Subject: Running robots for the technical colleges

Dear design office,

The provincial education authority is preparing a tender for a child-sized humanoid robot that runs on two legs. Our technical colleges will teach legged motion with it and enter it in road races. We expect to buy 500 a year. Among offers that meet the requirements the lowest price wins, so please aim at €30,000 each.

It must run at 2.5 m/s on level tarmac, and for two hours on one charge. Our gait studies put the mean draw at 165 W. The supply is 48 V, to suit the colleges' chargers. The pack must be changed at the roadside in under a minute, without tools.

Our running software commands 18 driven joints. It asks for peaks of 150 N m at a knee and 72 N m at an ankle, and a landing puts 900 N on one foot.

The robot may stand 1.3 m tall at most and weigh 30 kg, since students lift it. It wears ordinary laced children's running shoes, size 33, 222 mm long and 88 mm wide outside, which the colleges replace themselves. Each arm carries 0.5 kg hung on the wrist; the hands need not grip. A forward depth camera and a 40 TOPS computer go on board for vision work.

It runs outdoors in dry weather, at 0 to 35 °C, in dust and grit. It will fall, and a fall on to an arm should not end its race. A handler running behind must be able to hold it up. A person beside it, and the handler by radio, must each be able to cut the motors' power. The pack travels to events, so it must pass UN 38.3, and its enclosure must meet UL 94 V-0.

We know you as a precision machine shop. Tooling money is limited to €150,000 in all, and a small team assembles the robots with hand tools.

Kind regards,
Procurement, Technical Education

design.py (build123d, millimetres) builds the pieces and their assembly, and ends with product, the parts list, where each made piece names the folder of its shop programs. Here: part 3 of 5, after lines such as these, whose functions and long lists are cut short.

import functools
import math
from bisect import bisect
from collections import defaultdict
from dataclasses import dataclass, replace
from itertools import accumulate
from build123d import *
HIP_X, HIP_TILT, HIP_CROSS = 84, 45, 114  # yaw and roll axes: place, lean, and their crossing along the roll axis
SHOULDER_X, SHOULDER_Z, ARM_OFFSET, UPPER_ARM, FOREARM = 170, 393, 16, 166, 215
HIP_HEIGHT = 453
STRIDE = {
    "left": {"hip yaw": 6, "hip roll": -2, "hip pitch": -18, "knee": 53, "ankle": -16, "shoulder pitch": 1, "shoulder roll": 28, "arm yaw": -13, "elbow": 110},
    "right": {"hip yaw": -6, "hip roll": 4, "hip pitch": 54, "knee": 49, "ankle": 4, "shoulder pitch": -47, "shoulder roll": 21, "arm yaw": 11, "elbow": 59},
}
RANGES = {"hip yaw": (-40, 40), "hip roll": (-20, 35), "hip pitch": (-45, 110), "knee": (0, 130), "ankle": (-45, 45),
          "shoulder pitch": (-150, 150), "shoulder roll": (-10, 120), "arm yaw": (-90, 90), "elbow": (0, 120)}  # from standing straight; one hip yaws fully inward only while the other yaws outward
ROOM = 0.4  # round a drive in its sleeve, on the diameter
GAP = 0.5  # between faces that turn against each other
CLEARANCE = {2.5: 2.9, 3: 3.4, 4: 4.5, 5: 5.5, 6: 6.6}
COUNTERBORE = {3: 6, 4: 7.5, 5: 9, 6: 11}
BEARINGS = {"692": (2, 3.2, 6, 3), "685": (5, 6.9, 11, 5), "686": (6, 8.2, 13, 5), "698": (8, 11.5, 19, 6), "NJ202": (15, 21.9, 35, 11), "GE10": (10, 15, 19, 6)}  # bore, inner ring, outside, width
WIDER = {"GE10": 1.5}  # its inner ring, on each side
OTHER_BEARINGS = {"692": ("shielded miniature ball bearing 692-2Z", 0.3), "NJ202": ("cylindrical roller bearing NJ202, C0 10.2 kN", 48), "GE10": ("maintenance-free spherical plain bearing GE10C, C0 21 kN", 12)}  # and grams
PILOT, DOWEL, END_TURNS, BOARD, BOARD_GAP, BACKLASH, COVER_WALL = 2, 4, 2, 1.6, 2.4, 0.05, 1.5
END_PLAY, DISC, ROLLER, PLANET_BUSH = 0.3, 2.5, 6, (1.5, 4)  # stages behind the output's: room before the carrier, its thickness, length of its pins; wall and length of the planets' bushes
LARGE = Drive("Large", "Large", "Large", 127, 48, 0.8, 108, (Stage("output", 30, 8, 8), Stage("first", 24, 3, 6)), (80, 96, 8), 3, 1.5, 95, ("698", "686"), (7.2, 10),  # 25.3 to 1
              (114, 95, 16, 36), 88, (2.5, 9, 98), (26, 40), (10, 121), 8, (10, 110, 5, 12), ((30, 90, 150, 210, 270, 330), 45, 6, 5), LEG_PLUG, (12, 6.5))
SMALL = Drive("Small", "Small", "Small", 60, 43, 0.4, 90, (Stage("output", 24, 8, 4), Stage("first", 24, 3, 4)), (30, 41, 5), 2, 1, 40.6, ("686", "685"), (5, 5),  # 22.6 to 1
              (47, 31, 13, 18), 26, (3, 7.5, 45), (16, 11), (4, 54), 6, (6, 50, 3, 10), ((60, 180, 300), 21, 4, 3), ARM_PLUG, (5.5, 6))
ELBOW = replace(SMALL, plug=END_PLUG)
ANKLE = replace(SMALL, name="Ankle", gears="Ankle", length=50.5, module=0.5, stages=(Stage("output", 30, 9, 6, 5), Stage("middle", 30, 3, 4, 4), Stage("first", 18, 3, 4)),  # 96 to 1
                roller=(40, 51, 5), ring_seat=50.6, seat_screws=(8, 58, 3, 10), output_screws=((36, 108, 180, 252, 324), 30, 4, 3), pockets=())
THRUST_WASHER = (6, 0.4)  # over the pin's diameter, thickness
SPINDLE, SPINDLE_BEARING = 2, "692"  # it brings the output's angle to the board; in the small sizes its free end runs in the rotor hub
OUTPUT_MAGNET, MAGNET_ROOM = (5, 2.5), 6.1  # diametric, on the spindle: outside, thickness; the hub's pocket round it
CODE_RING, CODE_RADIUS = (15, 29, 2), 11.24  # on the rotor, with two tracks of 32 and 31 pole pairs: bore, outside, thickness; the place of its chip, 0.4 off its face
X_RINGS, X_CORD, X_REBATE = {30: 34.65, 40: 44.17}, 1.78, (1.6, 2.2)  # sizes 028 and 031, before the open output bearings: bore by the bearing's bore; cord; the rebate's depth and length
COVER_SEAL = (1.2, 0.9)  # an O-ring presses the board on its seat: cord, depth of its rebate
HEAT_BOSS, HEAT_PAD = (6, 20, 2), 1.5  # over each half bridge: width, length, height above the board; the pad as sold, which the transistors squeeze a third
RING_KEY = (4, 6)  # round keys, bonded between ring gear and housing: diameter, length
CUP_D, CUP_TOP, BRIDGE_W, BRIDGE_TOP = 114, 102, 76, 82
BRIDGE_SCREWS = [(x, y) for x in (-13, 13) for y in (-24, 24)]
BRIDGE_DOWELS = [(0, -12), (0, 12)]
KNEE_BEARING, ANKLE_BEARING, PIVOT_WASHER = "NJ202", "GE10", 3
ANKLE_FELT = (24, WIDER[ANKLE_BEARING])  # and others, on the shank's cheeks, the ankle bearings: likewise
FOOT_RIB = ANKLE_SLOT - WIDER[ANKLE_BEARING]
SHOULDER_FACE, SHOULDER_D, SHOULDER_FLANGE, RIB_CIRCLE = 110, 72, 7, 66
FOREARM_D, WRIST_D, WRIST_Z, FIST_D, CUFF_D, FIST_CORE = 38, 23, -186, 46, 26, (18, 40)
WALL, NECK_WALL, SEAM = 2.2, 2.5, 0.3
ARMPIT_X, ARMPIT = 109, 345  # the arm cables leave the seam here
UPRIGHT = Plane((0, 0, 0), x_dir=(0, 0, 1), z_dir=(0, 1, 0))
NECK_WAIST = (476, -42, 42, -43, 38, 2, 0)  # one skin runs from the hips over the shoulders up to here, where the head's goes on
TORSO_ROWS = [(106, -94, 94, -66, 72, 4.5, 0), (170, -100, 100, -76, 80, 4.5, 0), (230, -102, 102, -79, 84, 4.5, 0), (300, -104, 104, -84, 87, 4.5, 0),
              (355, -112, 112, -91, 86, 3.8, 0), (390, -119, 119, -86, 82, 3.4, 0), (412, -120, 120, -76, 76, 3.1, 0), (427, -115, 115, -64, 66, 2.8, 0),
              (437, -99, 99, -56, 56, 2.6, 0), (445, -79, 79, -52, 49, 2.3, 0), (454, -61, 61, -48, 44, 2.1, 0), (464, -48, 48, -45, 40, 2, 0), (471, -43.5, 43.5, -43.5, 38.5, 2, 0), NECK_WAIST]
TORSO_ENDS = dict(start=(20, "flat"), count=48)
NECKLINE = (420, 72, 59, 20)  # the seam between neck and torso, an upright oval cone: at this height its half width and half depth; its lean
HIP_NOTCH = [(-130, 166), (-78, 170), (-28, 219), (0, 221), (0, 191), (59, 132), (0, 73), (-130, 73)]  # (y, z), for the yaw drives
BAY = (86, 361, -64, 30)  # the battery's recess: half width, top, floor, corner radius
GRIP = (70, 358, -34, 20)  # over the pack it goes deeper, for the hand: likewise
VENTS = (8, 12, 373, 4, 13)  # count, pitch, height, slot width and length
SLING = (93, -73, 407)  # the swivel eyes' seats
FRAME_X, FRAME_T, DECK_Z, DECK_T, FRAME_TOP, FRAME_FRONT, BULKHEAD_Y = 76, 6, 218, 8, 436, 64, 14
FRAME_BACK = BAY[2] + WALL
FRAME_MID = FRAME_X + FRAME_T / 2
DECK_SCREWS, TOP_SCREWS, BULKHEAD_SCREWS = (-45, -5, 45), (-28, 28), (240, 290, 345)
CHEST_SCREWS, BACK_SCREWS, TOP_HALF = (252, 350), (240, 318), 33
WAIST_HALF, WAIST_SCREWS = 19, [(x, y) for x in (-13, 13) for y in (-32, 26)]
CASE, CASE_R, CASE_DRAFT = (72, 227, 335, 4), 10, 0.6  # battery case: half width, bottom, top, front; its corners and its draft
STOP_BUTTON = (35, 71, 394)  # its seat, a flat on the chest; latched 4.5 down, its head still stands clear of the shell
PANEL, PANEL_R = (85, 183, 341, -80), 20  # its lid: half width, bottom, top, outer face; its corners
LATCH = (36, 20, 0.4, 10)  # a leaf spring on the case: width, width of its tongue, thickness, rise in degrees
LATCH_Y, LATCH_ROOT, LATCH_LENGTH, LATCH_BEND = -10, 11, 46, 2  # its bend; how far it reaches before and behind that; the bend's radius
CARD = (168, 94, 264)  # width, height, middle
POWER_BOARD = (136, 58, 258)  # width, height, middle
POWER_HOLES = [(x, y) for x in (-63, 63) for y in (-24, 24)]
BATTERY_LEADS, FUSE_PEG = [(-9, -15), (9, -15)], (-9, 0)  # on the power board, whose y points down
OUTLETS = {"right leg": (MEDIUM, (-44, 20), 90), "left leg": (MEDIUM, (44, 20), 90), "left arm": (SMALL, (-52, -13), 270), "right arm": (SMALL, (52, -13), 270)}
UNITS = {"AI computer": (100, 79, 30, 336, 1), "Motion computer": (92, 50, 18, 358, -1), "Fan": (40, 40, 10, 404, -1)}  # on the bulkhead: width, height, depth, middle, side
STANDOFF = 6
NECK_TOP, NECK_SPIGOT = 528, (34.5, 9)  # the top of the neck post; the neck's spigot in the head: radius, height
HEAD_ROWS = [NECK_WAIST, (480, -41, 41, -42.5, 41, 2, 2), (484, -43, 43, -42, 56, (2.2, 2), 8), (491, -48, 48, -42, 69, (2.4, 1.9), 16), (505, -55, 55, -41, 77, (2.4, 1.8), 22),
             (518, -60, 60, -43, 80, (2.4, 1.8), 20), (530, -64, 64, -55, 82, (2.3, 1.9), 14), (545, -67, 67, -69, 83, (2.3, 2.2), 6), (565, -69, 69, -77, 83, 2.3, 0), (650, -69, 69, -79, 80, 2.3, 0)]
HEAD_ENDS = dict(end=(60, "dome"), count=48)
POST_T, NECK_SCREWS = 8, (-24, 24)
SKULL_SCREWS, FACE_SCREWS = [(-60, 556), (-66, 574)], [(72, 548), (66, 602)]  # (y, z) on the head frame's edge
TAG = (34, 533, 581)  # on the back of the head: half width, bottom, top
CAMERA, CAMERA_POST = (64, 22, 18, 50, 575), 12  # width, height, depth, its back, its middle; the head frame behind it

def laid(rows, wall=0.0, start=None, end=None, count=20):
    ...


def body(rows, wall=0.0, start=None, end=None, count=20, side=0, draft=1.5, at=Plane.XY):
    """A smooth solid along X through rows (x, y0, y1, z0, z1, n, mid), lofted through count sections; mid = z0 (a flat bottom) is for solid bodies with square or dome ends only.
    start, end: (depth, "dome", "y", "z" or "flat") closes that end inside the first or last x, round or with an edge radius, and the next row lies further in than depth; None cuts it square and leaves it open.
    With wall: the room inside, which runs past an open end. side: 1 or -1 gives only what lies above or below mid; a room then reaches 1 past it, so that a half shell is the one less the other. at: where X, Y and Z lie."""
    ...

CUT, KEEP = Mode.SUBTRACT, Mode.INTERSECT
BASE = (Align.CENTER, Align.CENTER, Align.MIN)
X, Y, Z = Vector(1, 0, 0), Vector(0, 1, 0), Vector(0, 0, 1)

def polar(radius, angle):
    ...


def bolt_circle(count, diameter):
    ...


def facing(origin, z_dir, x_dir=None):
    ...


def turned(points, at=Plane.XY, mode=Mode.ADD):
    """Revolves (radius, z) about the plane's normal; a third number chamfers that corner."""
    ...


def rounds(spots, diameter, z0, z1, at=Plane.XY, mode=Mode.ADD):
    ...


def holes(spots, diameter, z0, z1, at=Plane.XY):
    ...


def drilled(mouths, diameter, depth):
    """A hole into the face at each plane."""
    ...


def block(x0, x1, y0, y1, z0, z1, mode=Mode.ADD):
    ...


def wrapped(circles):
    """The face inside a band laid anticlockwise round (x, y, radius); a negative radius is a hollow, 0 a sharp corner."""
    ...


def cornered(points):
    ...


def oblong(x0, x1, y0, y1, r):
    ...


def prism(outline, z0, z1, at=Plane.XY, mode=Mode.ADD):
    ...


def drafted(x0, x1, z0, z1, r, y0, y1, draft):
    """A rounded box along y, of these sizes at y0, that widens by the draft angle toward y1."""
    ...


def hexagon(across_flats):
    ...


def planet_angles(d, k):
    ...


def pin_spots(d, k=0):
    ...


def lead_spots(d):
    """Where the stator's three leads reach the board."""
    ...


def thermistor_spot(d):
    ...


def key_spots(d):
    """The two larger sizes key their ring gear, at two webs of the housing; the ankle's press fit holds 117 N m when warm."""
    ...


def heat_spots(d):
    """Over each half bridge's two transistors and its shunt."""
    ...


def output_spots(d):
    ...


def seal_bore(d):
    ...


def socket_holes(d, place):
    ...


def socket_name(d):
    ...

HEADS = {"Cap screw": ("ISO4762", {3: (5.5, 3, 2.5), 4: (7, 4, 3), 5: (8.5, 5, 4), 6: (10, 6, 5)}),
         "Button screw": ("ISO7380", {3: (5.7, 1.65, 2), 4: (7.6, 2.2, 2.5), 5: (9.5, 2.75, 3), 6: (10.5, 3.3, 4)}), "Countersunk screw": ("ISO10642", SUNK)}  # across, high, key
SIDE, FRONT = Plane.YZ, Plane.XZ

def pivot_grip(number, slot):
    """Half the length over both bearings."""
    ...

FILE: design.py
def make_fist_core():
    """The insert that the fist is moulded over and bonded to, from the wrist's face down"""
    across, length = FIST_CORE
    with BuildPart() as part:
        turned([(0, 0), (across / 2, 0), (across / 2, -length, 3), (0, -length)])
        holes([(0, 0)], 8, -18, 0)
    return part.part


def make_stud():
    with BuildPart() as part:
        rounds([(0, 0)], 8, -25, 0)
    return part.part


def fist_outside():
    with BuildPart() as part:
        with Locations((0, 0, -FOREARM - WRIST_Z)):
            Sphere(FIST_D / 2)
        rounds([(0, 0)], CUFF_D, -20, 0)
    return part.part


def make_fist():
    across, length = FIST_CORE
    with BuildPart() as part:
        add(fist_outside())
        turned([(0, 0), (across / 2, 0), (across / 2, -length, 3), (0, -length)], mode=CUT)
    return part.part


# ---------------------------------------------------------------- frame, all from the middle of the hip pitch axis
HIP_PLANE = facing((0, *polar(HIP_CROSS, 90 + HIP_TILT)), (0, *polar(1, HIP_TILT)), X)  # at the crossing, looking up the yaw axis
DECK_TOP = DECK_Z + DECK_T
BULKHEAD_SPOTS = [(BULKHEAD_Y + FRAME_T / 2, z) for z in BULKHEAD_SCREWS]
RAIL, RAIL_Y, RAIL_SCREWS = (10, 9, 72, 20), -25, [(7, -30), (7, 30)]  # the pack slides on two bevelled bars: side, bevel, length, slope of their ends; their middle
RADIO = (38, 30)  # under the top plate: to the right, and back
IMU = (0, 48, 30, 24, 12)  # place on the deck, width, depth, height
SLING_LUG = (-46, -34, 13, 7)  # back, front, half its height, half the pitch of its screws
BATTERY_Z, CASE_Z = 273, (CASE[1] + CASE[2]) / 2  # the pack's blades, and its middle
CELL, CELL_PITCH = (21.3, 70.3), (21.8, 18.9)  # size 21700
HOLDER = (134, 98, 11)  # of the cells: width, height, depth
CELLS_BACK = PANEL[3] + WALL + 1
CELLS_FRONT = CELLS_BACK + CELL[1] + 2
CUSHIONS = {"Rear": (CELLS_BACK, 4), "Front": (CELLS_FRONT - HOLDER[2], 3)}  # foam round each holder, squeezed a quarter by the case: place, thickness
END_CUSHION = (100, 50, 1.5)  # squeezed a third by the lid
BUTTON, GAUGE, GAUGE_LEAD, LID_SLOT = (-22, 319), (11, 44, 12), -7, (16, 4, 214)  # in the battery's lid; the charge lamps beside it: middle, width, height; the slot under the card: width, height, middle
CONNECTOR, CONNECTOR_PLAY = (36, 14, 54), 0.5  # battery blades: width, height, pitch of the socket's screws; their play all round


def unit_holes(name):
    width, height = UNITS[name][:2]
    return [(x * (width / 2 - 4), y * (height / 2 - 4)) for x in (-1, 1) for y in (-1, 1)]


def make_waist_post():
    """From the pelvis's slanted bridge up to the deck."""
    bridge = HIP_PLANE.offset(BRIDGE_TOP)
    rear, fore = [tuple(bridge.from_local_coords((0, y, 0)))[1:] for y in (-36, 36)]
    with BuildPart() as part:
        prism(cornered([rear, fore, (36, fore[1] + 36 - fore[0]), (36, DECK_Z), (rear[0], DECK_Z)]), -WAIST_HALF, WAIST_HALF, SIDE)
        prism(wrapped([(-33, 195, 8.5), (-33, 187, 8.5), (11, 143, 8.5), (21, 153, 8.5), (21, 195, 8.5)]), -WAIST_HALF, WAIST_HALF, SIDE, CUT)
        prism(oblong(-25, 19, 180, DECK_Z - 5, 8.5), -WAIST_HALF, WAIST_HALF, SIDE, CUT)
        holes(BRIDGE_SCREWS, 6, 0, 15, bridge)
        holes(BRIDGE_DOWELS, 6, 0, 9, bridge)
        holes(WAIST_SCREWS, 5, DECK_Z - 13, DECK_Z)
    return part.part


def rail_place(way):
    """The rail's bevel lies along a lower corner of the case, so that the pack's own weight centres it before the socket; it follows the case's draft."""
    (side, bevel, _, _), taper = RAIL, math.tan(math.radians(CASE_DRAFT))
    corner = CASE_R - (RAIL_Y - PANEL[3] - WALL) * taper
    toe = CASE[0] - CASE_R + math.sqrt(2) * corner - (CASE[1] + CASE_R - DECK_TOP) + side - bevel
    return Pos(way * toe, RAIL_Y, DECK_TOP) * Rot(0, 0, 90 - way * (90 - math.degrees(math.sqrt(2) * taper)))


def rail_section():
    side, bevel = RAIL[:2]
    return [(0, 0), (side, 0), (side, side), (bevel, side), (0, side - bevel)]


def make_battery_rail():
    side, _, length, slope = RAIL
    top = length / 2 - side * math.tan(math.radians(slope))
    with BuildPart() as part:
        prism(cornered(rail_section()), -length / 2, length / 2, FRONT)
        prism(cornered([(-length / 2, 0), (length / 2, 0), (top, side), (-top, side)]), 0, side, SIDE, KEEP)
        holes(RAIL_SCREWS, 3, 0, side)
    return part.part


def make_deck():
    with BuildPart() as part:
        block(-FRAME_X, FRAME_X, FRAME_BACK, FRAME_FRONT, DECK_Z, DECK_TOP)
        for way in (-1, 1):
            x0, x1 = sorted((way * 28, way * 60))
            prism(oblong(x0, x1, -50, 4, 8), DECK_Z, DECK_TOP, mode=CUT)
            prism(oblong(x0, x1, 24, 58, 8), DECK_Z, DECK_TOP, mode=CUT)  # the leg cables go down here
            drilled([facing((way * FRAME_X, y, DECK_Z + DECK_T / 2), X * way) for y in DECK_SCREWS], 4, 11)
        prism(oblong(-16, 16, -23, 17, 8), DECK_Z, DECK_TOP, mode=CUT)
        holes(WAIST_SCREWS, CLEARANCE[5], DECK_Z, DECK_TOP)
        holes(WAIST_SCREWS, COUNTERBORE[5], DECK_TOP - 5, DECK_TOP)
        holes([(x, IMU[1]) for x in (-19, 19)], 3, DECK_Z, DECK_TOP)
        for way in (-1, 1):
            holes(RAIL_SCREWS, CLEARANCE[3], -DECK_T, 0, Plane(rail_place(way)))
    return part.part


def make_side_plate():
    """Left and right are alike; x = 0 is its middle."""
    half = FRAME_T / 2
    with BuildPart() as part:
        prism(cornered([(FRAME_BACK, DECK_Z), (FRAME_FRONT, DECK_Z), (FRAME_FRONT, 385), (TOP_HALF + 6, FRAME_TOP - 6), (TOP_HALF - 1, FRAME_TOP), (1 - TOP_HALF, FRAME_TOP), (-52, 421), (FRAME_BACK, 405)]), -half, half, SIDE)
        for window in (oblong(-50, 10, 230, 352, 10), oblong(24, 52, 230, 352, 10)):
            prism(window, -half, half, SIDE, CUT)
        holes([(0, SHOULDER_Z)], SMALL.outside + ROOM, -half, half, SIDE)
        holes([(y, SHOULDER_Z + z) for y, z in bolt_circle(4, RIB_CIRCLE)], CLEARANCE[3], -half, half, SIDE)
        holes(frame_screws(), CLEARANCE[4], -half, half, SIDE)
        holes(BULKHEAD_SPOTS, CLEARANCE[3], -half, half, SIDE)
        holes(lug_screws(), CLEARANCE[5], -half, half, SIDE)
        drilled([facing((0, FRAME_FRONT, z), Y) for z in CHEST_SCREWS] + [facing((0, FRAME_BACK, z), -Y) for z in BACK_SCREWS], 3, 10)
    return part.part


def frame_screws():
    return [(y, DECK_Z + DECK_T / 2) for y in DECK_SCREWS] + [(y, FRAME_TOP - DECK_T / 2) for y in TOP_SCREWS]


def lug_screws():
    return [((SLING_LUG[0] + SLING_LUG[1]) / 2, SLING[2] + way * SLING_LUG[3]) for way in (-1, 1)]


def make_top_plate():
    under = FRAME_TOP - DECK_T
    with BuildPart() as part:
        block(-FRAME_X, FRAME_X, -TOP_HALF, TOP_HALF, under, FRAME_TOP)
        for way in (-1, 1):
            prism(oblong(*sorted((way * 10, way * 63)), -22, 22, 8), under, FRAME_TOP, mode=CUT)
            drilled([facing((way * FRAME_X, y, under + DECK_T / 2), X * way) for y in TOP_SCREWS], 4, 11)
        holes([(0, y) for y in NECK_SCREWS], CLEARANCE[4], under, FRAME_TOP)
        holes([(RADIO[0] + x, -RADIO[1]) for x in (-19, 19)], 3, under, FRAME_TOP)
    return part.part


def make_bulkhead():
    """Braces the side plates, and carries the boards, the fan and the battery's socket."""
    y0, y1, top = -BULKHEAD_Y - FRAME_T, -BULKHEAD_Y, FRAME_TOP - DECK_T - 1
    with BuildPart() as part:
        prism(wrapped([(-FRAME_X, DECK_TOP, 0), (FRAME_X, DECK_TOP, 0), (FRAME_X, 354, 0), (68, 373, -14), (26, top, 0), (-26, top, 0), (-68, 373, -14), (-FRAME_X, 354, 0)]), y0, y1, FRONT)
        prism(oblong(-36, 36, 304, 372, 8), y0, y1, FRONT, CUT)
        prism(oblong(-27, 27, 232, 255, 6), y0, y1, FRONT, CUT)
        prism(oblong(-20, 20, BATTERY_Z - 12, BATTERY_Z + 24, 6), y0, y1, FRONT, CUT)
        for x0, x1 in ((-58, -33), (33, 58)):
            prism(oblong(x0, x1, 232, 295, 6), y0, y1, FRONT, CUT)
        holes([(0, UNITS["Fan"][3])], 36, y0, y1, FRONT)
        spots = [(x, UNITS[name][3] + z) for name in UNITS for x, z in unit_holes(name)] + [(x, POWER_BOARD[2] + z) for x, z in POWER_HOLES]
        holes(spots + [(way * CONNECTOR[2] / 2, BATTERY_Z) for way in (-1, 1)], 3, y0, y1, FRONT)
        drilled([facing((way * FRAME_X, BULKHEAD_Y + FRAME_T / 2, z), X * way) for way in (-1, 1) for z in BULKHEAD_SCREWS], 3, 10)
    return part.part


def make_sling_lug():
    """From the swivel eye's seat (z = 0) forward; its +x side lies on the side plate."""
    back, front, half, pitch = SLING_LUG
    reach = SLING[0] - FRAME_X - FRAME_T
    with BuildPart() as part:
        prism(wrapped([(reach, -half, 0), (reach, half, 0), (0.5, half - 10, 10), (0.5, 10 - half, 10)]), SLING[1] - front, SLING[1] - back)
        rounds([(0, 0)], 18, SLING[1] - back, 0)
        holes([(0, 0)], 8, -17, 0)  # M8, for the swivel eye
        drilled([facing((reach, y, SLING[1] - (back + front) / 2), X) for y in (-pitch, pitch)], 5, 13)
    return part.part


def make_neck_post():
    """A plate in the middle plane. It passes through the neck's roof, and the head frame is screwed to it metal on metal."""
    half, shoulder = POST_T / 2, NECK_TOP
    with BuildPart() as part:
        block(-half, half, -30, 30, FRAME_TOP, shoulder)
        prism(oblong(-16, 16, FRAME_TOP + 12, shoulder - 12, 8), -half, half, SIDE, CUT)
        drilled([facing((0, y, z), Z * way) for y in NECK_SCREWS for z, way in ((FRAME_TOP, -1), (shoulder, 1))], 4, 13)
    return part.part


def make_head_frame():
    half, (back, middle) = POST_T / 2, CAMERA[3:]
    (y0, z0), (y1, z1) = FACE_SCREWS
    (y2, z2), (y3, z3) = SKULL_SCREWS
    with BuildPart() as part:
        prism(cornered([(-34, NECK_TOP), (50, NECK_TOP), (y0, z0 - 8), (y0, z0 + 8), (back, z0 + 8), (back, z1 - 8), (y1, z1 - 8), (y1, z1 + 6), (back - CAMERA_POST, z1 + 6), (back - CAMERA_POST, NECK_TOP + 10),
                        (-34, NECK_TOP + 10), (-46, z3 + 7), (y3, z3 + 7), (y3, z3 - 7), (y2, z2 + 8), (y2, z2 - 6)]), -half, half, SIDE)
        holes([(0, y) for y in NECK_SCREWS], CLEARANCE[4], NECK_TOP, NECK_TOP + 10)
        drilled([facing((0, y, z), Y * math.copysign(1, y)) for y, z in FACE_SCREWS + SKULL_SCREWS], 3, 9)
        drilled([facing((0, back, middle + z), Y) for z in (-6, 6)], CLEARANCE[3], CAMERA_POST)
    return part.part


# ---------------------------------------------------------------- shells: each is its outside, less its rooms and its openings; they part at y = 0
@functools.cache
def torso_body(way, wall=0.0):
    return body(TORSO_ROWS, wall, side=way, at=UPRIGHT, **TORSO_ENDS)


@functools.cache
def head_body(way, wall=0.0):
    return body(HEAD_ROWS, wall, side=way, at=UPRIGHT, **HEAD_ENDS)


def cone(at, radius, length, draft=1.5):
    return Solid.make_cone(radius, radius + length * math.tan(math.radians(draft)), length, at)


def screw_wells(seats, hole=CLEARANCE[3]):
    """For screws that hold a shell on the frame: the bosses inside, and the wells and holes from outside."""
    return [cone(s, 5.5, 30) for s in seats], [cone(s.offset(WALL), 3.5, 30) + cone(s.offset(-1), hole / 2, 5) for s in seats]


def chest_seats():
    return [facing((way * FRAME_MID, FRAME_FRONT, z), Y, X * way) for way in (-1, 1) for z in CHEST_SCREWS]


def back_seats():
    return [facing((way * FRAME_MID, FRAME_BACK, z), -Y) for way in (-1, 1) for z in BACK_SCREWS]


def head_seats(way):
    return [facing((0, y, z), Y * way) for y, z in (FACE_SCREWS if way > 0 else SKULL_SCREWS)]


def neckline(gap=0.0):
    """It widens upward, so that the neck lies in the torso's shells as in a seat."""
    z, wide, deep, lean = NECKLINE
    rims = [(z + rise, gap + min(rise, 26) * math.tan(math.radians(lean))) for rise in (-5, 26, 80)]
    return Solid.make_loft([Wire([Edge.make_ellipse(wide + more, deep + more, Plane.XY.offset(height))]) for height, more in rims], ruled=True)


def eased(solid, axis, end, radius):
    """With the edge round its first (0) or last (-1) face rounded."""
    return solid.fillet(radius, solid.faces().sort_by(axis)[end].outer_wire().edges())


def inner_edges(solid):
    """Round what stands on one of its faces, or is sunk into it."""
    return [edge for face in solid.faces() for wire in face.inner_wires() for edge in wire.edges()]


def torso_notches():
    r = SHOULDER_D / 2 + 1
    tip = r / math.cos(math.radians(5))  # the shoulders' openings lean where they meet the seam
    return [Solid.extrude(SIDE.offset(-140) * cornered(HIP_NOTCH), X * 280),
            Solid.extrude(facing((-140, 0, SHOULDER_Z), X, Z) * wrapped([(tip, 0, 0), (0, 0, r), (-tip, 0, 0), (0, 0, r)]), X * 280),
            Solid.make_cylinder(3.5, 280, facing((-140, 0, ARMPIT), X, Z)),
            neckline(SEAM)]


@functools.cache
def chest_forms():
    bosses, wells = screw_wells(chest_seats())
    seat = facing(STOP_BUTTON, Y, X)
    bosses, wells = bosses + [cone(seat, 16, 30)], wells + [cone(seat.offset(WALL), 14, 30) + cone(seat.offset(-1), 8.1, 5)]
    return torso_body(1), [torso_body(1, WALL).cut(*bosses), *torso_notches()], wells


def recess(sizes, bottom, wall=0.0):
    """Sunk into the back; with wall, the shell round it."""
    half, top, floor, r = sizes
    return eased(drafted(-half - wall, half + wall, bottom - wall, top + wall, r + wall, floor + wall, -110, 2), Axis.Y, -1, 1 + wall)


@functools.cache
def back_forms():
    count, pitch, height, wide, long = VENTS
    window = drafted(-CASE[0] - 1, CASE[0] + 1, CASE[1] - 1, CASE[2] + 1, 6, GRIP[2] + 4, BAY[2] - 2, 1)
    notch = drafted(-LATCH[1] / 2 - 1, LATCH[1] / 2 + 1, CASE[2] - 4, CASE[2] + 6, 1.5, GRIP[2] + 4, GRIP[2] - 1, 2)
    vents = [drafted(x - wide / 2, x + wide / 2, height - long / 2, height + long / 2, 1.5, -80, -100, 2) for x in ((k - (count - 1) / 2) * pitch for k in range(count))]
    lugs = [cone(facing((way * SLING[0], -40, SLING[2]), -Y), 10.5, 50) for way in (-1, 1)]
    screws = [cone(s.offset(-1), 1.7, 5) for s in back_seats()]
    above = Solid.extrude(SIDE.offset(-100) * cornered([(GRIP[2] + 6, CASE[2] + 1.5), (-112, CASE[2] - 4), (-112, 400), (GRIP[2] + 6, 400)]), X * 200)  # the grip's floor is the case
    room = torso_body(-1, WALL).cut(recess(BAY, 140, WALL)).solid()
    room = room.fillet(1, inner_edges(room)).cut(recess(GRIP, 280, WALL) & above)
    return torso_body(-1), [room, *torso_notches()], [recess(BAY, 140), recess(GRIP, 280), window, notch] + vents + lugs + screws


def head_side(way):
    """All that lies before or behind the head's seam, which runs forward along the jaw."""
    seam = [(row[6] + way * SEAM, row[0]) for row in laid(HEAD_ROWS, **HEAD_ENDS) if row[0] < HEAD_ROWS[-2][0] + 20]
    (y0, z0), (y1, _), far = seam[0], seam[-1], way * 130
    rest = Wire.make_polygon([seam[-1], (y1, 700), (far, 700), (far, z0 - 45), (y0, z0 - 45), seam[0]], close=False)
    return Solid.extrude(SIDE.offset(-115) * Face(Wire([Edge.make_spline(seam), *rest.edges()])), X * 230)


@functools.cache
def head_forms(way):
    bosses, wells = screw_wells(head_seats(way))
    if way > 0:
        width, high, _, _, middle = CAMERA
        wells.append(drafted(-width / 2 + 4, width / 2 - 4, middle - high / 2 + 3, middle + high / 2 - 3, 7, 62, 100, 2))  # the camera's window
    return head_body(way), [head_body(way, WALL).cut(*bosses)], wells


def make_shell(forms, side=None):
    outside, rooms, openings = forms
    with BuildPart() as part:
        add(outside)
        for hollow in openings + rooms:
            add(hollow, mode=CUT)
        if side:
            add(side, mode=KEEP)
    return part.part


def torso_side(way):
    return Solid.extrude(FRONT.offset(-way * SEAM) * oblong(-200, 200, 0, 600, 1), Y * way * 200)


def make_chest_shell():
    return make_shell(chest_forms(), torso_side(1))


def make_back_shell():
    return make_shell(back_forms(), torso_side(-1))


def make_face():
    return make_shell(head_forms(1), head_side(1))


def make_skull():
    return make_shell(head_forms(-1), head_side(-1))


def make_timing_tag():
    with BuildPart() as part:
        add(head_body(-1, -0.7))
        block(-TAG[0], TAG[0], -100, -20, TAG[1], TAG[2], KEEP)
        add(head_body(-1), mode=CUT)
    return part.part


@functools.cache
def neck_forms():
    """The torso's skin inside the neckline. The head's shells close round its spigot, whose roof slips over the neck post."""
    (r, high), waist = NECK_SPIGOT, NECK_WAIST[0] - SEAM
    slab = lambda top: Solid.make_box(300, 300, top - NECKLINE[0] + 2, Plane((-150, -150, NECKLINE[0] - 2)))
    spigot = lambda wall: eased(cone(Plane.XY.offset(waist - 5), r - wall, high + 5 - wall, -1.5), Axis.Z, -1, 3 - wall)
    skin, top = torso_body(0) & slab(waist), Plane.XY.offset(waist + high - WALL - 1)
    openings = [Solid.extrude(top * oblong(-POST_T / 2 - 0.2, POST_T / 2 + 0.2, -30.2, 30.2, 0.5), Z * 5), cone(top.shift_origin((18, 0, top.origin.Z)), 8, 5)]
    outside, room = (skin + spigot(0)).solid(), body(TORSO_ROWS, NECK_WALL, draft=0, at=UPRIGHT, **TORSO_ENDS) & Pos(0, 0, -WALL) * slab(waist)
    return outside.fillet(0.8, inner_edges(outside)), [eased(room.solid(), Axis.Z, -1, 1) + spigot(WALL)], openings


def make_neck():
    return make_shell(neck_forms(), neckline())


# ---------------------------------------------------------------- battery
@functools.cache
def case_forms():
    (half, bottom, top, front), rim = CASE, PANEL[3] + WALL
    outside = eased(drafted(-half, half, bottom, top, CASE_R, rim, front, -CASE_DRAFT), Axis.Y, -1, 3)
    room = eased(drafted(-half + 2, half - 2, bottom + 2, top - 2, CASE_R - 2, rim - 1, front - 2, -CASE_DRAFT), Axis.Y, -1, 1)
    return outside, [room], [drafted(-CONNECTOR[0] / 2 - 0.2, CONNECTOR[0] / 2 + 0.2, BATTERY_Z - CONNECTOR[1] / 2 - 0.2, BATTERY_Z + CONNECTOR[1] / 2 + 0.2, 0.5, front - 3, front + 1, 1)]


@functools.cache
def lid_forms():
    """A shallow tray; a rib locates the case."""
    (half, bottom, top, face), rim = PANEL, BAY[2]
    floor = face + WALL
    outside = eased(drafted(-half, half, bottom, top, PANEL_R, rim, face, -2), Axis.Y, 0, 3)
    room = drafted(-half + 2, half - 2, bottom + 2, top - 2, PANEL_R - 2, rim + 1, floor, -2)
    rib = drafted(-CASE[0] - 2, CASE[0] + 2, CASE[1] - 2, CASE[2] + 2, CASE_R + 2, floor + 3, floor - 1, 1).cut(drafted(-CASE[0] - 0.6, CASE[0] + 0.6, CASE[1] - 0.6, CASE[2] + 0.6, CASE_R + 0.6, floor - 2, floor + 4, 1))
    room = room.cut(rib)
    ways = [cone(facing((x, floor + 1, BUTTON[1]), -Y), r, 5) for x, r in ((BUTTON[0], 6.1), (GAUGE_LEAD, 2))]
    wide, high, middle = LID_SLOT
    slot = drafted(-wide / 2, wide / 2, middle - high / 2, middle + high / 2, 1.5, floor + 1, face - 1, 2)
    return outside, [room.fillet(0.6, room.edges().group_by(Axis.Y)[0])], ways + [slot]


def make_battery_case():
    return make_shell(case_forms())


def make_battery_lid():
    return make_shell(lid_forms())


def holder_outline(more=0):
    x, z = HOLDER[0] / 2 + more, HOLDER[1] / 2 + more
    return oblong(-x, x, CASE_Z - z, CASE_Z + z, CASE_R - 5 + more)

def make_cell_block():
    """13S2P of 4 Ah, 35 A power cells between two holders. The front holder's rim stands on the case's wall, round the protection board"""
    rows = [[((i - (count - 1) / 2) * CELL_PITCH[0], CASE_Z + (j - 2) * CELL_PITCH[1]) for i in range(count)] for j, count in enumerate((6, 5, 6, 5, 6))]
    del rows[-1][1:3]  # room for the power button
    with BuildPart() as part:
        rounds(sum(rows, []), CELL[0], -CELLS_BACK - 1, -CELLS_FRONT + 1, FRONT)
        for y, _ in CUSHIONS.values():
            prism(holder_outline(), -y, -y - HOLDER[2], FRONT)
        prism(holder_outline() - holder_outline(-3), -CELLS_FRONT, 2 - CASE[3], FRONT)
        block(-55, 55, CELLS_FRONT, CELLS_FRONT + 5.5, CASE_Z + 14, CASE_Z + 44)
        block(BUTTON[0] - 10, GAUGE_LEAD + 4, CELLS_BACK, CELLS_BACK + HOLDER[2], BUTTON[1] - 8, BUTTON[1] + 8, CUT)
    return part.part


def make_cell_cushion(which):
    y, thickness = CUSHIONS[which]
    with BuildPart() as part:
        prism(holder_outline(thickness) - holder_outline(), -y - 1, -y - HOLDER[2], FRONT)
    return part.part


def make_end_cushion():
    with BuildPart() as part:
        Box(*END_CUSHION, align=BASE)
    return part.part


def make_battery_plug():
    """Its flange is bonded inside the case's wall, and two leads reach the protection board; its nose is chamfered to find the socket."""
    x, z = CONNECTOR[0] / 2, CONNECTOR[1] / 2
    with BuildPart() as part:
        block(-x, x, CASE[3] - 2, BULKHEAD_Y - 2.6, BATTERY_Z - z, BATTERY_Z + z)
        chamfer(part.edges().group_by(Axis.Y)[-1], 1.5)
        block(-x - 8, x + 8, CASE[3] - 7.5, CASE[3] - 2, BATTERY_Z - z - 3, BATTERY_Z + z + 3)
    return part.part


def make_charge_gauge():
    _, width, high = GAUGE
    with BuildPart() as part:
        prism(oblong(-width / 2, width / 2, -high / 2, high / 2, 2), 0, 0.8)
        with Locations((0, 0, 0.8)), GridLocations(9, 1, 4, 1):
            Box(3, 6, 0.5, align=BASE)
    return part.part


def make_battery_socket():
    """Its contacts float by the blades' play."""
    x, y, pitch = CONNECTOR[0] / 2 + CONNECTOR_PLAY, CONNECTOR[1] / 2 + CONNECTOR_PLAY, CONNECTOR[2]
    with BuildPart() as part:
        block(-pitch / 2 - 4, pitch / 2 + 4, -y - 2, y + 2, 0, 2)
        block(-x - 2, x + 2, -y - 2, y + 2, 2, 9)
        block(-x, x, -y, y, 2, 9, CUT)
        chamfer(part.faces().sort_by(Axis.Z)[-1].inner_wires()[0].edges(), 1)
        holes([(-pitch / 2, 0), (pitch / 2, 0)], CLEARANCE[3], 0, 2)
    return part.part


def latch_outline(shoulder, end):
    """From the bend at the origin: the root lies forward, the tongue points back."""
    wide, tongue = LATCH[0] / 2, LATCH[1] / 2
    right = [(tongue - 4, 4 - end, 4), (tongue + 1, -shoulder - 1, -1), (wide - 1, 1 - shoulder, 1), (wide - 2, LATCH_ROOT - 2, 2)]
    return wrapped(right + [(-x, y, r) for x, y, r in right[::-1]])


LATCH_SHOULDER = (LATCH_Y - GRIP[2] - WALL) / math.cos(math.radians(LATCH[3]))


def make_battery_latch():
    """Bonded on the case. Going in, its slope rides under the recess's wall and its two shoulders spring up behind that; some 10 N on the tongue, from the hand that draws the pack, frees them."""
    wide, _, thick, rise = LATCH
    axis, arc = Axis((0, 0, thick + LATCH_BEND), -X), math.radians(rise) * (LATCH_BEND + thick / 2)
    outline = latch_outline(LATCH_SHOULDER, LATCH_LENGTH)
    strip = lambda y0, y1: outline & cornered([(-wide, y0), (wide, y0), (wide, y1), (-wide, y1)])
    with BuildPart() as part:
        prism(strip(0, LATCH_LENGTH), 0, thick)
        revolve(part.faces().sort_by(Axis.Y)[0], axis, rise)
        prism(strip(-2 * LATCH_LENGTH, -arc), 0, thick, Plane(Pos(axis.position) * Rot(-rise, 0, 0) * Pos(0, arc, -axis.position.Z)))
    return part.part


def make_power_button():
    with BuildPart() as part:
        turned([(0, -12), (6, -12), (6, 0), (7.5, 0), (7.5, 1.5, 0.8), (5, 1.5), (5, 1), (0, 1)])
    return part.part


def make_stop_button():
    with BuildPart() as part:
        turned([(0, -20), (8, -20), (8, 0), (9.5, 0), (9.5, 8, 1), (6, 8), (6, 13), (13, 13, 0.5), (13, 21, 2.5), (0, 21)])
    return part.part


def make_button_nut(diameter):
    with BuildPart() as part:
        prism(hexagon(diameter + 2), 0, 2.5)
        holes([(0, 0)], diameter, 0, 2.5)
    return part.part


def make_number_card():
    with BuildPart() as part:
        prism(oblong(-CARD[0] / 2, CARD[0] / 2, -CARD[1] / 2, CARD[1] / 2, 6), 0, 0.5)
    return part.part


# ---------------------------------------------------------------- bought electronics
def make_computer(name):
    """A board with a finned cooler."""
    width, height, depth = UNITS[name][:3]
    with BuildPart() as part:
        block(-width / 2, width / 2, -height / 2, height / 2, 0, BOARD)
        block(-width / 2 + 12, width / 2 - 12, -height / 2 + 3, height / 2 - 3, BOARD, depth)
        with Locations((0, 0, depth)), GridLocations(7, 1, 9, 1):
            Box(4, height, depth, mode=CUT)
        holes(unit_holes(name), 3.2, 0, BOARD)
    return part.part


def make_fan():
    width, _, depth = UNITS["Fan"][:3]
    with BuildPart() as part:
        prism(oblong(-width / 2, width / 2, -width / 2, width / 2, 3), 0, depth)
        turned([(9, 0), (18.5, 0), (18.5, depth), (9, depth)], mode=CUT)
        with Locations((0, 0, depth / 2)), PolarLocations(13.8, 7):
            Box(11, 8, 1, rotation=(40, 0, 0))
        holes(unit_holes("Fan"), CLEARANCE[3], 0, depth)
    return part.part


def make_sensor_box():
    """The inertial unit and the radio receiver: a case with two ears."""
    width, depth, high = IMU[2:]
    with BuildPart() as part:
        block(-width / 2, width / 2, -depth / 2, depth / 2, 0, high)
        block(-23, 23, -5, 5, 0, 2)
        holes([(-19, 0), (19, 0)], CLEARANCE[3], 0, 2)
    return part.part


def make_camera():
    width, high, depth = CAMERA[:3]
    with BuildPart() as part:
        prism(oblong(-width / 2, width / 2, -high / 2, high / 2, 10), 0, depth)
        rounds([(x, 0) for x in (-18, 0, 18)], 11, depth, depth + 4)
        holes([(0, -6), (0, 6)], 3, 0, 10)
    return part.part


def make_standoff():
    """Male and female M3."""
    with BuildPart() as part:
        prism(hexagon(5.5), 0, STANDOFF)
        rounds([(0, 0)], 3, -5, 0)
        holes([(0, 0)], 3, 0.8, STANDOFF)
    return part.part


def make_power_board():
    width, height, _ = POWER_BOARD
    with BuildPart() as part:
        block(-width / 2, width / 2, -height / 2, height / 2, 0, BOARD)
        holes(POWER_HOLES, 3.2, 0, BOARD)
        holes(BATTERY_LEADS, 4.4, 0, BOARD)
        holes([FUSE_PEG], 2.4, 0, BOARD)
        for d, at, angle in OUTLETS.values():
            socket_holes(d, Pos(*at, 0) * Rot(0, 0, angle))
    return part.part


# ---------------------------------------------------------------- sling
EYE = (18, 14, 4)  # swivel eye M8: height of its middle, ring radius, radius of its section
HOOK = (80, 16, 10, 4)  # snap hook: from the wire in its wide bend to the centre of its narrow one, the bends' radii, radius of the wire
THIMBLE = (10, 5.2)  # ring radius, radius of its section
GATE, HOOK_GATE = 20, facing((50, 12.9, 0), (*polar(1, -5.4), 0))


def make_swivel_eye():
    """Above the groove it turns on its screw, to face the rope's pull."""
    with BuildPart() as part:
        turned([(0, -13), (4, -13), (4, 0), (10, 0), (10, 1.5), (8.5, 1.5), (8.5, 2), (10, 2), (10, 4), (7, 6), (0, 6)])
        with Locations(Pos(0, 0, EYE[0] + 0.5) * Rot(90, 0, 0)):
            Torus(EYE[1], EYE[2])
    return part.part


def make_snap_hook():
    """The origin is the middle of the wire in the wide bend; it hangs along +x."""
    length, wide, narrow, wire = HOOK
    with BuildPart() as part:
        path = wrapped([(wide, 0, wide), (length, 0, narrow)]).outer_wire()
        with BuildSketch(Plane(path @ 0, z_dir=path % 0)):
            Circle(wire)
        sweep(path=path)
        holes([(0, 0)], 12, -GATE / 2, GATE / 2, HOOK_GATE)
    return part.part


def make_rope_thimble():
    """The rope's eye, in the hook's narrow bend."""
    with BuildPart() as part:
        with Locations(Pos(HOOK[0] + THIMBLE[0] + 0.5, 0, 0) * Rot(90, 0, 0)):
            Torus(*THIMBLE)
    return part.part


def make_hook_gate():
    with BuildPart() as part:
        turned([(0, -GATE / 2), (5.5, -GATE / 2, 1), (5.5, GATE / 2, 1), (0, GATE / 2)], HOOK_GATE)
    return part.part


# ---------------------------------------------------------------- putting it together: places, bodies, joints and the order, in one pass
places, pieces, bodies, frames = defaultdict(list), {}, defaultdict(list), {"torso": Pos(0, 0, HIP_HEIGHT)}
joins, joints, couples, loops, drives, order, cables, tools, sockets, clips = [], [], [], [], [], [], [], [], {}, {}
TORSO = frames["torso"]
ALLOY, PLATE_ALLOY, GEAR_STEEL, TOUGH_STEEL, SHELL = "aluminium 7075-T6", "aluminium 6061-T6", "case-hardening steel 16MnCr5", "alloy steel 42CrMo4", "PC-ABS"
SILVER, BLACK, GREY, STEEL, DARK, DARKER = "aluminium", "black anodised", "#858a93 anodised", "steel", "#3b3f48 plastic", "#2e323a plastic"
PITCH = {3: 0.5, 4: 0.7, 8: 1.25, 12: 0.75, 16: 1}
HANDS = (("left", -1), ("right", 1))


def point(place, local=(0, 0, 0)):
    return [round(v, 4) for v in (place * Pos(local)).position]


def way_of(place, local=Z):
    return [round(v, 7) for v in (place * Pos(local)).position - place.position]


def made(name, material=ALLOY, finish=SILVER, folder=None, **more):
    pieces[name] = {"folder": (folder or name).lower().replace(" ", "_"), "material": material, "finish": finish, **more}
    return name


def bought(name, sold_as, **more):
    pieces[name] = {"bought": sold_as, **more}
    return name


def thread(male, diameter, start, end):
    return {"male": male, "d": diameter, "pitch": PITCH[diameter], "from": start, "to": end}


def copy(piece, on, place, *held):
    """A new copy on a body; held: pairs of another copy and the join to it."""
    places[piece].append(place)
    name = f"{piece}-{len(places[piece])}"
    bodies[on].append(name)
    joins.extend([name, other, how] for other, how in zip(held[::2], held[1::2]))
    return name


def hinge(name, on, moves, place, axis=Z, **more):
    joints.append({"name": name, "type": "hinge", "on": on, "moves": moves, "at": point(place), "axis": way_of(place, axis), **more})


def mirrored(side, plane, origin=(0, 0, 0)):
    """A plane of the right side, as it lies on this side."""
    flip = lambda v: Vector(side * v.X, v.Y, v.Z)
    return Plane(flip(plane.origin + Vector(origin)), flip(plane.x_dir), flip(plane.z_dir)).location


class Bench:
    """A sub-assembly, and the steps that build it."""

    def __init__(self, name):
        self.name, self.steps = name, []

    def put(self, copies, place, way=Z, travel=70):
        self.steps.append({"put": copies if isinstance(copies, list) else [copies], "from": way_of(place, way), "travel": travel})
        return copies

    def fit(self, piece, on, place, way=Z, *held, travel=70):
        return self.put(copy(piece, on, place, *held), place, way, travel)

    def screws(self, kind, diameter, length, on, seats):
        """Class 10.9 or better, each set with medium thread locker."""
        piece = bought(f"{kind} M{diameter}x{length}", f"{HEADS[kind][0]} M{diameter}x{length}", finish="blackened steel")
        alike = defaultdict(list)
        for seat in seats:
            alike[tuple(round(v, 3) for v in way_of(seat))].append(seat)
        for row in alike.values():
            self.put([copy(piece, on, seat) for seat in row], row[0], Z, length + 25)

    def done(self):
        order.append({"group": self.name, "steps": [{"put": self.steps[0]["put"]}, *self.steps[1:]]})
        return "@" + self.name


def spread(place, spots, z=0):
    return [place * Pos(x, y, z) for x, y in spots]


def bearing(number, place, outer_on, inner_on, outer_held=(), inner_held=()):
    """Its two rings share the catalogue's mass by their volumes."""
    (sold_as, grams), (bore, ring, outside, width) = OTHER_BEARINGS.get(number, (f"BEARING {number}", 0)), BEARINGS[number]
    bulk = {"outer": (outside ** 2 - ring ** 2) * width, "inner": (ring ** 2 - bore ** 2) * (width + 2 * WIDER.get(number, 0))}
    more = lambda which: {"material": "bearing steel 100Cr6", "grams": round(grams * bulk[which] / sum(bulk.values()), 2)} if grams else {}
    return [copy(bought(f"Bearing {number} {which} ring", sold_as, **more(which)), on, place, *held) for which, on, held in (("outer", outer_on, outer_held), ("inner", inner_on, inner_held))]


def dowel(diameter, length):
    return bought(f"Pin {diameter:g}x{length:g}", f"hardened and ground dowel pin ISO 8734 {diameter:g} x {length:g}, 60 HRC", material="bearing steel 100Cr6")


def bush(pin, length):
    return bought(f"Bush {pin}", f"wrapped PTFE-lined bush {pin} x {pin + 2} x {length}", material="bronze")


def grommet(name):
    return bought(name, f"slit push-in rubber {name.lower()}", material="rubber EPDM", finish="black rubber")


def gear_train(d, joint, output, flange, angle, follows, rate, ring):
    """All stages on the sun shaft, with the output carrier turned by angle in the ring; that turns at rate times the joint that it follows. Gives the bench, that carrier, the shaft and its place."""
    carriers, at, angles, rates = [output], [flange], [angle], [rate]
    for k, stage in enumerate(d.stages):  # each sun turns with the next carrier, and the last with the rotor
        turn = 180 / stage.sun * (1 - d.planet(k) % 2) + angles[k] * d.ring / stage.sun
        carriers.append(f"{joint} rotor" if k == d.first else f"{joint} {d.stages[k + 1].name} carrier")
        at.append(at[k] * Rot(0, 0, turn))
        angles.append(angles[k] + turn)
        rates.append(rates[k] * (1 + d.ring / stage.sun))
    rotor, benches = carriers[-1], [Bench(f"{joint} {stage.name} stage") for stage in d.stages] + [Bench(f"{joint} sun shaft")]
    carrier = benches[0].fit(made(f"{d.name} carrier"), output, flange)
    benches[0].put([copy(dowel(d.pin, d.pin_length), output, p, carrier, "press") for p in spread(flange, pin_spots(d), d.gear_back)], flange, -Z)
    washer = bought(f"Thrust washer {d.pin}", f"hardened shim washer {d.pin} x {d.pin + THRUST_WASHER[0]} x {THRUST_WASHER[1]}", material="spring steel")
    benches[0].put([copy(washer, output, p) for p in spread(flange, pin_spots(d), d.carrier_back - THRUST_WASHER[1])], flange, -Z)
    suns = []
    for k, stage in enumerate(d.stages[1:], 1):
        back = at[k] * Pos(0, 0, d.disc_back(k))
        disc = benches[k].fit(made(f"{d.gears} {stage.name} carrier", TOUGH_STEEL, STEEL), carriers[k], back)
        pin = bought(f"Planet pin {stage.pin}", f"hardened and ground bearing roller DIN 5402 {stage.pin} x {ROLLER}, 60 HRC", material="bearing steel 100Cr6")
        benches[k].put([copy(pin, carriers[k], p, disc, "press") for p in spread(back, pin_spots(d, k), DISC - ROLLER)], flange, -Z)
        suns.append(benches[k].fit(made(f"{d.gears} {d.stages[k - 1].name} sun", GEAR_STEEL, STEEL), carriers[k], back, Z, disc, "glue"))
    suns.append(benches[-1].fit(made(f"{d.gears} sun shaft", GEAR_STEEL, STEEL), rotor, at[-1]))
    benches[0].put(bearing(d.balls[1], flange * Pos(0, 0, d.carrier_back), output, rotor, inner_held=(suns[-1], "press")), flange, -Z)
    for k, stage in enumerate(d.stages):
        ratio = -d.ring / d.planet(k)
        hinge(carriers[k + 1], carriers[k], carriers[k + 1], flange)
        for number, seat in enumerate(planet_angles(d, k), 1):
            spins, place = f"{joint} {stage.name} planet {number}", at[k] * Rot(0, 0, seat) * Pos(d.orbit(k), 0, d.planet_back(k)) * Rot(0, 0, (angles[k] + seat) * ratio)
            aside = Bench(spins)
            planet = aside.fit(made(f"{d.gears} {stage.name} planet", GEAR_STEEL, STEEL), spins, place)
            if k:
                sold_as = f"sintered bronze bush {stage.pin} x {stage.pin + 2 * PLANET_BUSH[0]:g} x {PLANET_BUSH[1]}"
                aside.fit(bought(f"Planet bush {stage.pin}", sold_as, material="bronze"), spins, place * Pos(0, 0, stage.face / 2), Z, planet, "press")
            else:
                aside.fit(bought(f"{d.gears} needle bearing", f"drawn cup needle bearing HK{d.pin:02}{stage.face:02}", material="steel"), spins, place, Z, planet, "press")
            benches[k].put(aside.done(), flange, -Z)
            hinge(spins, carriers[k], spins, place)
            couples.append({"follows": spins, "drive": follows, "ratio": rates[k] * ratio, "between": [planet, ring]})
        couples.append({"follows": carriers[k + 1], "drive": spins, "ratio": -d.planet(k) / stage.sun, "between": [suns[k], planet]})
    for bench in benches[-2:0:-1]:
        benches[-1].put(bench.done(), flange)
    benches[0].put(benches[-1].done(), flange, -Z)
    return benches[0], carrier, suns[-1], at[-1]


def add_socket(bench, key, d, on, place, board):
    socket = bench.fit(bought(socket_name(d), f"keyed board socket, 2 + 2 poles, 60 V {d.plug.amperes} A", material="PA6", finish="black plastic", grams=2), on, place, Z, board, "solder")
    sockets[key] = (on, place, d, socket)


def add_plugs(bench, *keys, lowered=False):
    """lowered: the plug comes down before its socket, where the way from in front is short."""
    for on, place, d, socket in map(sockets.get, keys):
        sold_as = f"keyed cable plug with {d.plug.latch + ' and cable clamp' if d.plug.latch else 'moulded-on lead'}, 2 + 2 poles, 60 V {d.plug.amperes} A"
        # The plug is held by its contacts' springs and its latch
        plug = copy(bought(d.plug.name, sold_as, material="PA6", finish="black plastic", grams=d.plug.grams), on, place, socket, "press")
        bench.steps.append({"put": [plug], "path": [way_of(place, move) for move in ((X * 12, Z * 20) if lowered else (X * 20,))]})


# at the joint: rated and peak N m, rpm; the motor: rated watts, grams of stator and magnet ring; the output bearing and its grams
# With 3% lost in each stage, the motors give, rated and at the peak: large 2.1 and 6.3 N m (9 and 28 kPa in the gap), medium 1.2 and 3.6 (11 and 34), small 0.21 and 0.57 (11 and 30), ankle 0.27 and 0.82 (14 and 43).
# The ankle's peak holds a 900 N stance on the front edge of the foot plate; its five planets then press the sun's flanks with 1120 MPa, and the knee's three with 1210 MPa.
RATINGS = {"Large": (50, 150, 160, 600, 360, 102, "CRBS808VUU", 122), "Medium": (20, 60, 320, 470, 210, 60, "CRBS708VUU", 108),
           "Small": (4.5, 12, 240, 100, 86, 17, "CRBT305A", 21), "Shoulder": (4.5, 12, 240, 100, 86, 17, "RB3010UU, C0 8.36 kN", 120), "Ankle": (24, 72, 100, 200, 86, 17, "CRBT405A", 27)}


def build_drive(d, joint, fixed, seat, output, flange, housing_piece=None, cover_piece=None, guard=None, guard_grip=0, plugged=False, through_bolts=False):
    """A whole module: its housing at seat on the fixed body, its carrier at flange on the output body. Gives its group."""
    rated, peak, rpm, watts, stator_grams, magnet_grams, roller, roller_grams = RATINGS[d.name]
    x, y, _ = way_of(seat.inverse() * flange, X)
    angle, bench = math.degrees(math.atan2(y, x)), Bench(f"{joint} drive")
    axis = next(j for j in joints if {j["on"], j["moves"]} == {fixed, output})
    rate = round(Vector(axis["axis"]).dot(Vector(way_of(seat)))) * (-1 if axis["moves"] == fixed else 1)
    housing = bench.fit(housing_piece or made(f"{d.name} drive housing", finish=BLACK), fixed, seat)
    ring = bench.fit(made(f"{d.gears} ring gear", TOUGH_STEEL, STEEL), fixed, seat, Z, housing, "press")
    if key_spots(d):
        bench.put([copy(dowel(*RING_KEY), fixed, p, housing, "glue") for p in spread(seat, key_spots(d), d.key_floor)], seat)
    (gears, carrier, sun, spin), rotor = gear_train(d, joint, output, flange, angle, axis["name"], rate, ring), f"{joint} rotor"
    bench.put(bearing(d.balls[0], seat * Pos(0, 0, d.wall_front - BEARINGS[d.balls[0]][3]), fixed, rotor, (housing, "press"), (sun, "glue")), seat)
    races = [bought(f"{d.name} output bearing {which} ring", f"crossed roller bearing {roller}", material="steel", grams=roller_grams / 2) for which in ("outer", "inner")]
    gears.put([copy(races[0], fixed, seat, housing, "press"), copy(races[1], output, flange, carrier, "press")], seat)
    bench.put(gears.done(), seat)
    motor = f"frameless brushless motor {d.stator[0]} x {d.stator[2]}, 48 V {watts} W"
    aside = Bench(rotor)
    hub = aside.fit(made(f"{d.family} rotor hub"), rotor, spin * Pos(0, 0, (SMALL.length - d.length) * (d is ANKLE)), Z, sun, "glue")
    magnets = aside.fit(bought(f"{d.gears} motor rotor", motor, material="steel", grams=magnet_grams), rotor, spin, Z, hub, "glue")
    code = bought("Encoder magnet", "bonded neodymium nonius ring magnet {1} x {0} x {2}, axial tracks of 32 and 31 pole pairs".format(*CODE_RING), material="steel", finish="blackened steel", grams=5.6)
    aside.fit(code, rotor, spin * Pos(0, 0, d.stack_back - 1 - CODE_RING[2]), -Z, hub, "glue")
    if d.family == "Small":
        aside.put(bearing(SPINDLE_BEARING, spin * Pos(0, 0, d.hub_floor - BEARINGS[SPINDLE_BEARING][3]), rotor, output, (hub, "press")), spin, -Z)
    stator = bench.fit(bought(f"{d.gears} motor stator", motor, material="steel", finish="copper", grams=stator_grams), fixed, seat, -Z, housing, "glue")
    bench.put(aside.done(), seat, -Z)
    aside, tip = Bench(f"{joint} spindle"), flange * Pos(0, 0, d.nose - GAP - d.spindle)  # it goes in dry; its glue is wicked in from the carrier's front
    spindle = aside.fit(bought(f"{d.name} spindle", f"ground stainless pin {SPINDLE} x {d.spindle:g}", material="stainless steel 304"), output, tip, Z, carrier, "glue")
    aside.fit(bought("Output magnet", f"diametric neodymium ring magnet {OUTPUT_MAGNET[0]} x {SPINDLE} x {OUTPUT_MAGNET[1]}", material="steel", finish="chrome"), output, tip, -Z, spindle, "glue")
    bench.put(aside.done(), seat, -Z)
    back = seat * Pos(0, 0, d.back) * Rot(180, 0, 0)
    aside = Bench(f"{joint} board")
    board = aside.fit(made(f"{d.family} driver board", "FR4", "green plastic"), fixed, back * Pos(0, 0, -BOARD))
    add_socket(aside, joint, d, fixed, back * Pos(d.window[1] + 1, 0, 0), board)
    aside.fit(made(f"{d.family} plug boot", "rubber EPDM", "black rubber"), fixed, back, Z, board, "glue")
    bench.put(aside.done(), back)
    for spot, diameter in [(spot, 1.5 if d.family == "Small" else 2.5) for spot in lead_spots(d)] + [(thermistor_spot(d), 1)]:
        cable(diameter, *[stop(fixed, back, (*spot, z), (0, 0, 1)) for z in (-BOARD - BOARD_GAP, -BOARD)], finish="copper")
    bench.fit(bought(f"{d.family} cover seal", f"ORING {seal_bore(d):g}x{COVER_SEAL[0]}"), fixed, back * Pos(0, 0, COVER_SEAL[1] / 2))
    aside = Bench(f"{joint} cover")
    cover = aside.fit(cover_piece or made(f"{d.family} drive cover", PLATE_ALLOY, BLACK), fixed, back)
    if d is not ELBOW:
        aside.fit(bought("Lamp lens", "lens for a 3 mm indicator", material="PC", finish="clear green"), fixed, back * Pos(*d.lamp, d.cover[1] - COVER_WALL), Z, cover, "glue")
    if d.family != "Small":
        pad = bought("Heat pad", f"adhesive insulating thermal gap pad {HEAT_BOSS[1]} x {HEAT_BOSS[0]} x {HEAT_PAD}", material="silicone", finish="grey rubber")
        aside.put([copy(pad, fixed, back * spot * Pos(0, 0, HEAT_BOSS[2] - HEAT_PAD), cover, "glue") for spot in heat_spots(d)], back, -Z)
    bench.put(aside.done(), back)
    if guard:
        bench.fit(guard, fixed, back * Pos(0, 0, d.cover[0]))
    if not through_bolts:
        grip = d.cover[0] + guard_grip
        bench.screws("Button screw", 3, next(length for length in (8, 16, 20) if length >= grip + 5), fixed, spread(back, bolt_circle(*d.cover_screws), grip))
    drives.append({"joint": joint, "by": [stator, magnets], "rated": rated, "peak": peak, "speed": 6 * rpm, "brake": False})
    if plugged:
        add_plugs(bench, joint)
    return bench.done()


def seal_output(bench, on, seat, d=SMALL):
    """Greased, into the rebate of the link that lies before an open output bearing."""
    seal = bought(f"{d.name} output seal", f"X-ring {X_RINGS[d.roller[0]]} x {X_CORD}, NBR 70", material="rubber NBR", finish="black rubber")
    bench.fit(seal, on, seat * Pos(0, 0, d.proud + X_REBATE[1] - X_CORD / 2), -Z)


def screw_seat(bench, d, on, seat):
    count, circle, diameter, length = d.seat_screws
    bench.screws("Cap screw", diameter, length, on, spread(seat, bolt_circle(count, circle), d.seat - diameter))


def screw_output(bench, d, on, flange, grip=None):
    diameter, grip = d.output_screws[2], grip or d.output_screws[3]
    bench.screws("Button screw" if d is LARGE else "Cap screw", diameter, grip + {4: 7, 5: 9, 6: 11}[diameter], on, spread(flange, output_spots(d), d.nose + grip))


def axis_of(hand, name, on, moves, at, axis):
    """Gives the link's body."""
    angle, on, moves = STRIDE[hand][name], on if on == "torso" else f"{hand} {on}", f"{hand} {moves}"
    frames[moves] = frames[on] * Pos(at) * Location((0, 0, 0), tuple(axis), angle) * Pos(at).inverse()
    hinge(f"{hand} {name}", on, moves, frames[on] * Pos(at), Vector(axis).normalized(), range=[end - angle for end in RANGES[name]])
    return moves


def rod_between(name, piece, sizes, crank, pin_place, far_body, far_place):
    """A rod with its two bushes, from a crank pin to the pin that closes the parallelogram. Gives its group."""
    bench = Bench(name)
    reach = far_place.position - pin_place.position
    place = Plane(pin_place.position, reach, way_of(pin_place)).location
    rod = bench.fit(piece, name, place)
    bench.put([copy(bush(sizes[3], sizes[0]), name, place * Pos(x, 0, 0), rod, "press") for x in (0, reach.length)], place)
    hinge(name, crank, name, place)
    loops.append({"between": [name, far_body], "at": point(far_place), "axis": way_of(place)})
    return bench.done()


def pivot_bearing(bench, number, slot, way, place, outer_on, seat, inner_on):
    at = place * facing((way * slot, 0, 0), X * way).location
    return bench.put(bearing(number, at, outer_on, inner_on, (seat, "press")), at, -Z)


def ankle_felt(bench, way, place, on, cheek):
    """Glued on the cheek, round the bearing's inner ring; the foot's rib turns against it."""
    bore, (outside, thickness) = BEARINGS[ANKLE_BEARING][1], ANKLE_FELT
    felt = bought("Ankle felt", f"felt ring {bore} x {outside} x {thickness}", material="felt", finish="black fabric")
    bench.fit(felt, on, place * facing((way * FOOT_RIB, 0, 0), X * way).location, -Z, cheek, "glue")


def pivot_pin(bench, name, number, slot, diameter, on, place):
    bench.fit(made(f"{name} pin", TOUGH_STEEL, "blackened steel"), on, place, -Z)
    end = place * Pos(0, 0, pivot_grip(number, slot))
    bench.fit(made(f"{name} washer", TOUGH_STEEL, "blackened steel"), on, end)
    bench.screws("Countersunk screw", diameter, 2 * diameter + 2, on, [end * Pos(0, 0, PIVOT_WASHER)])
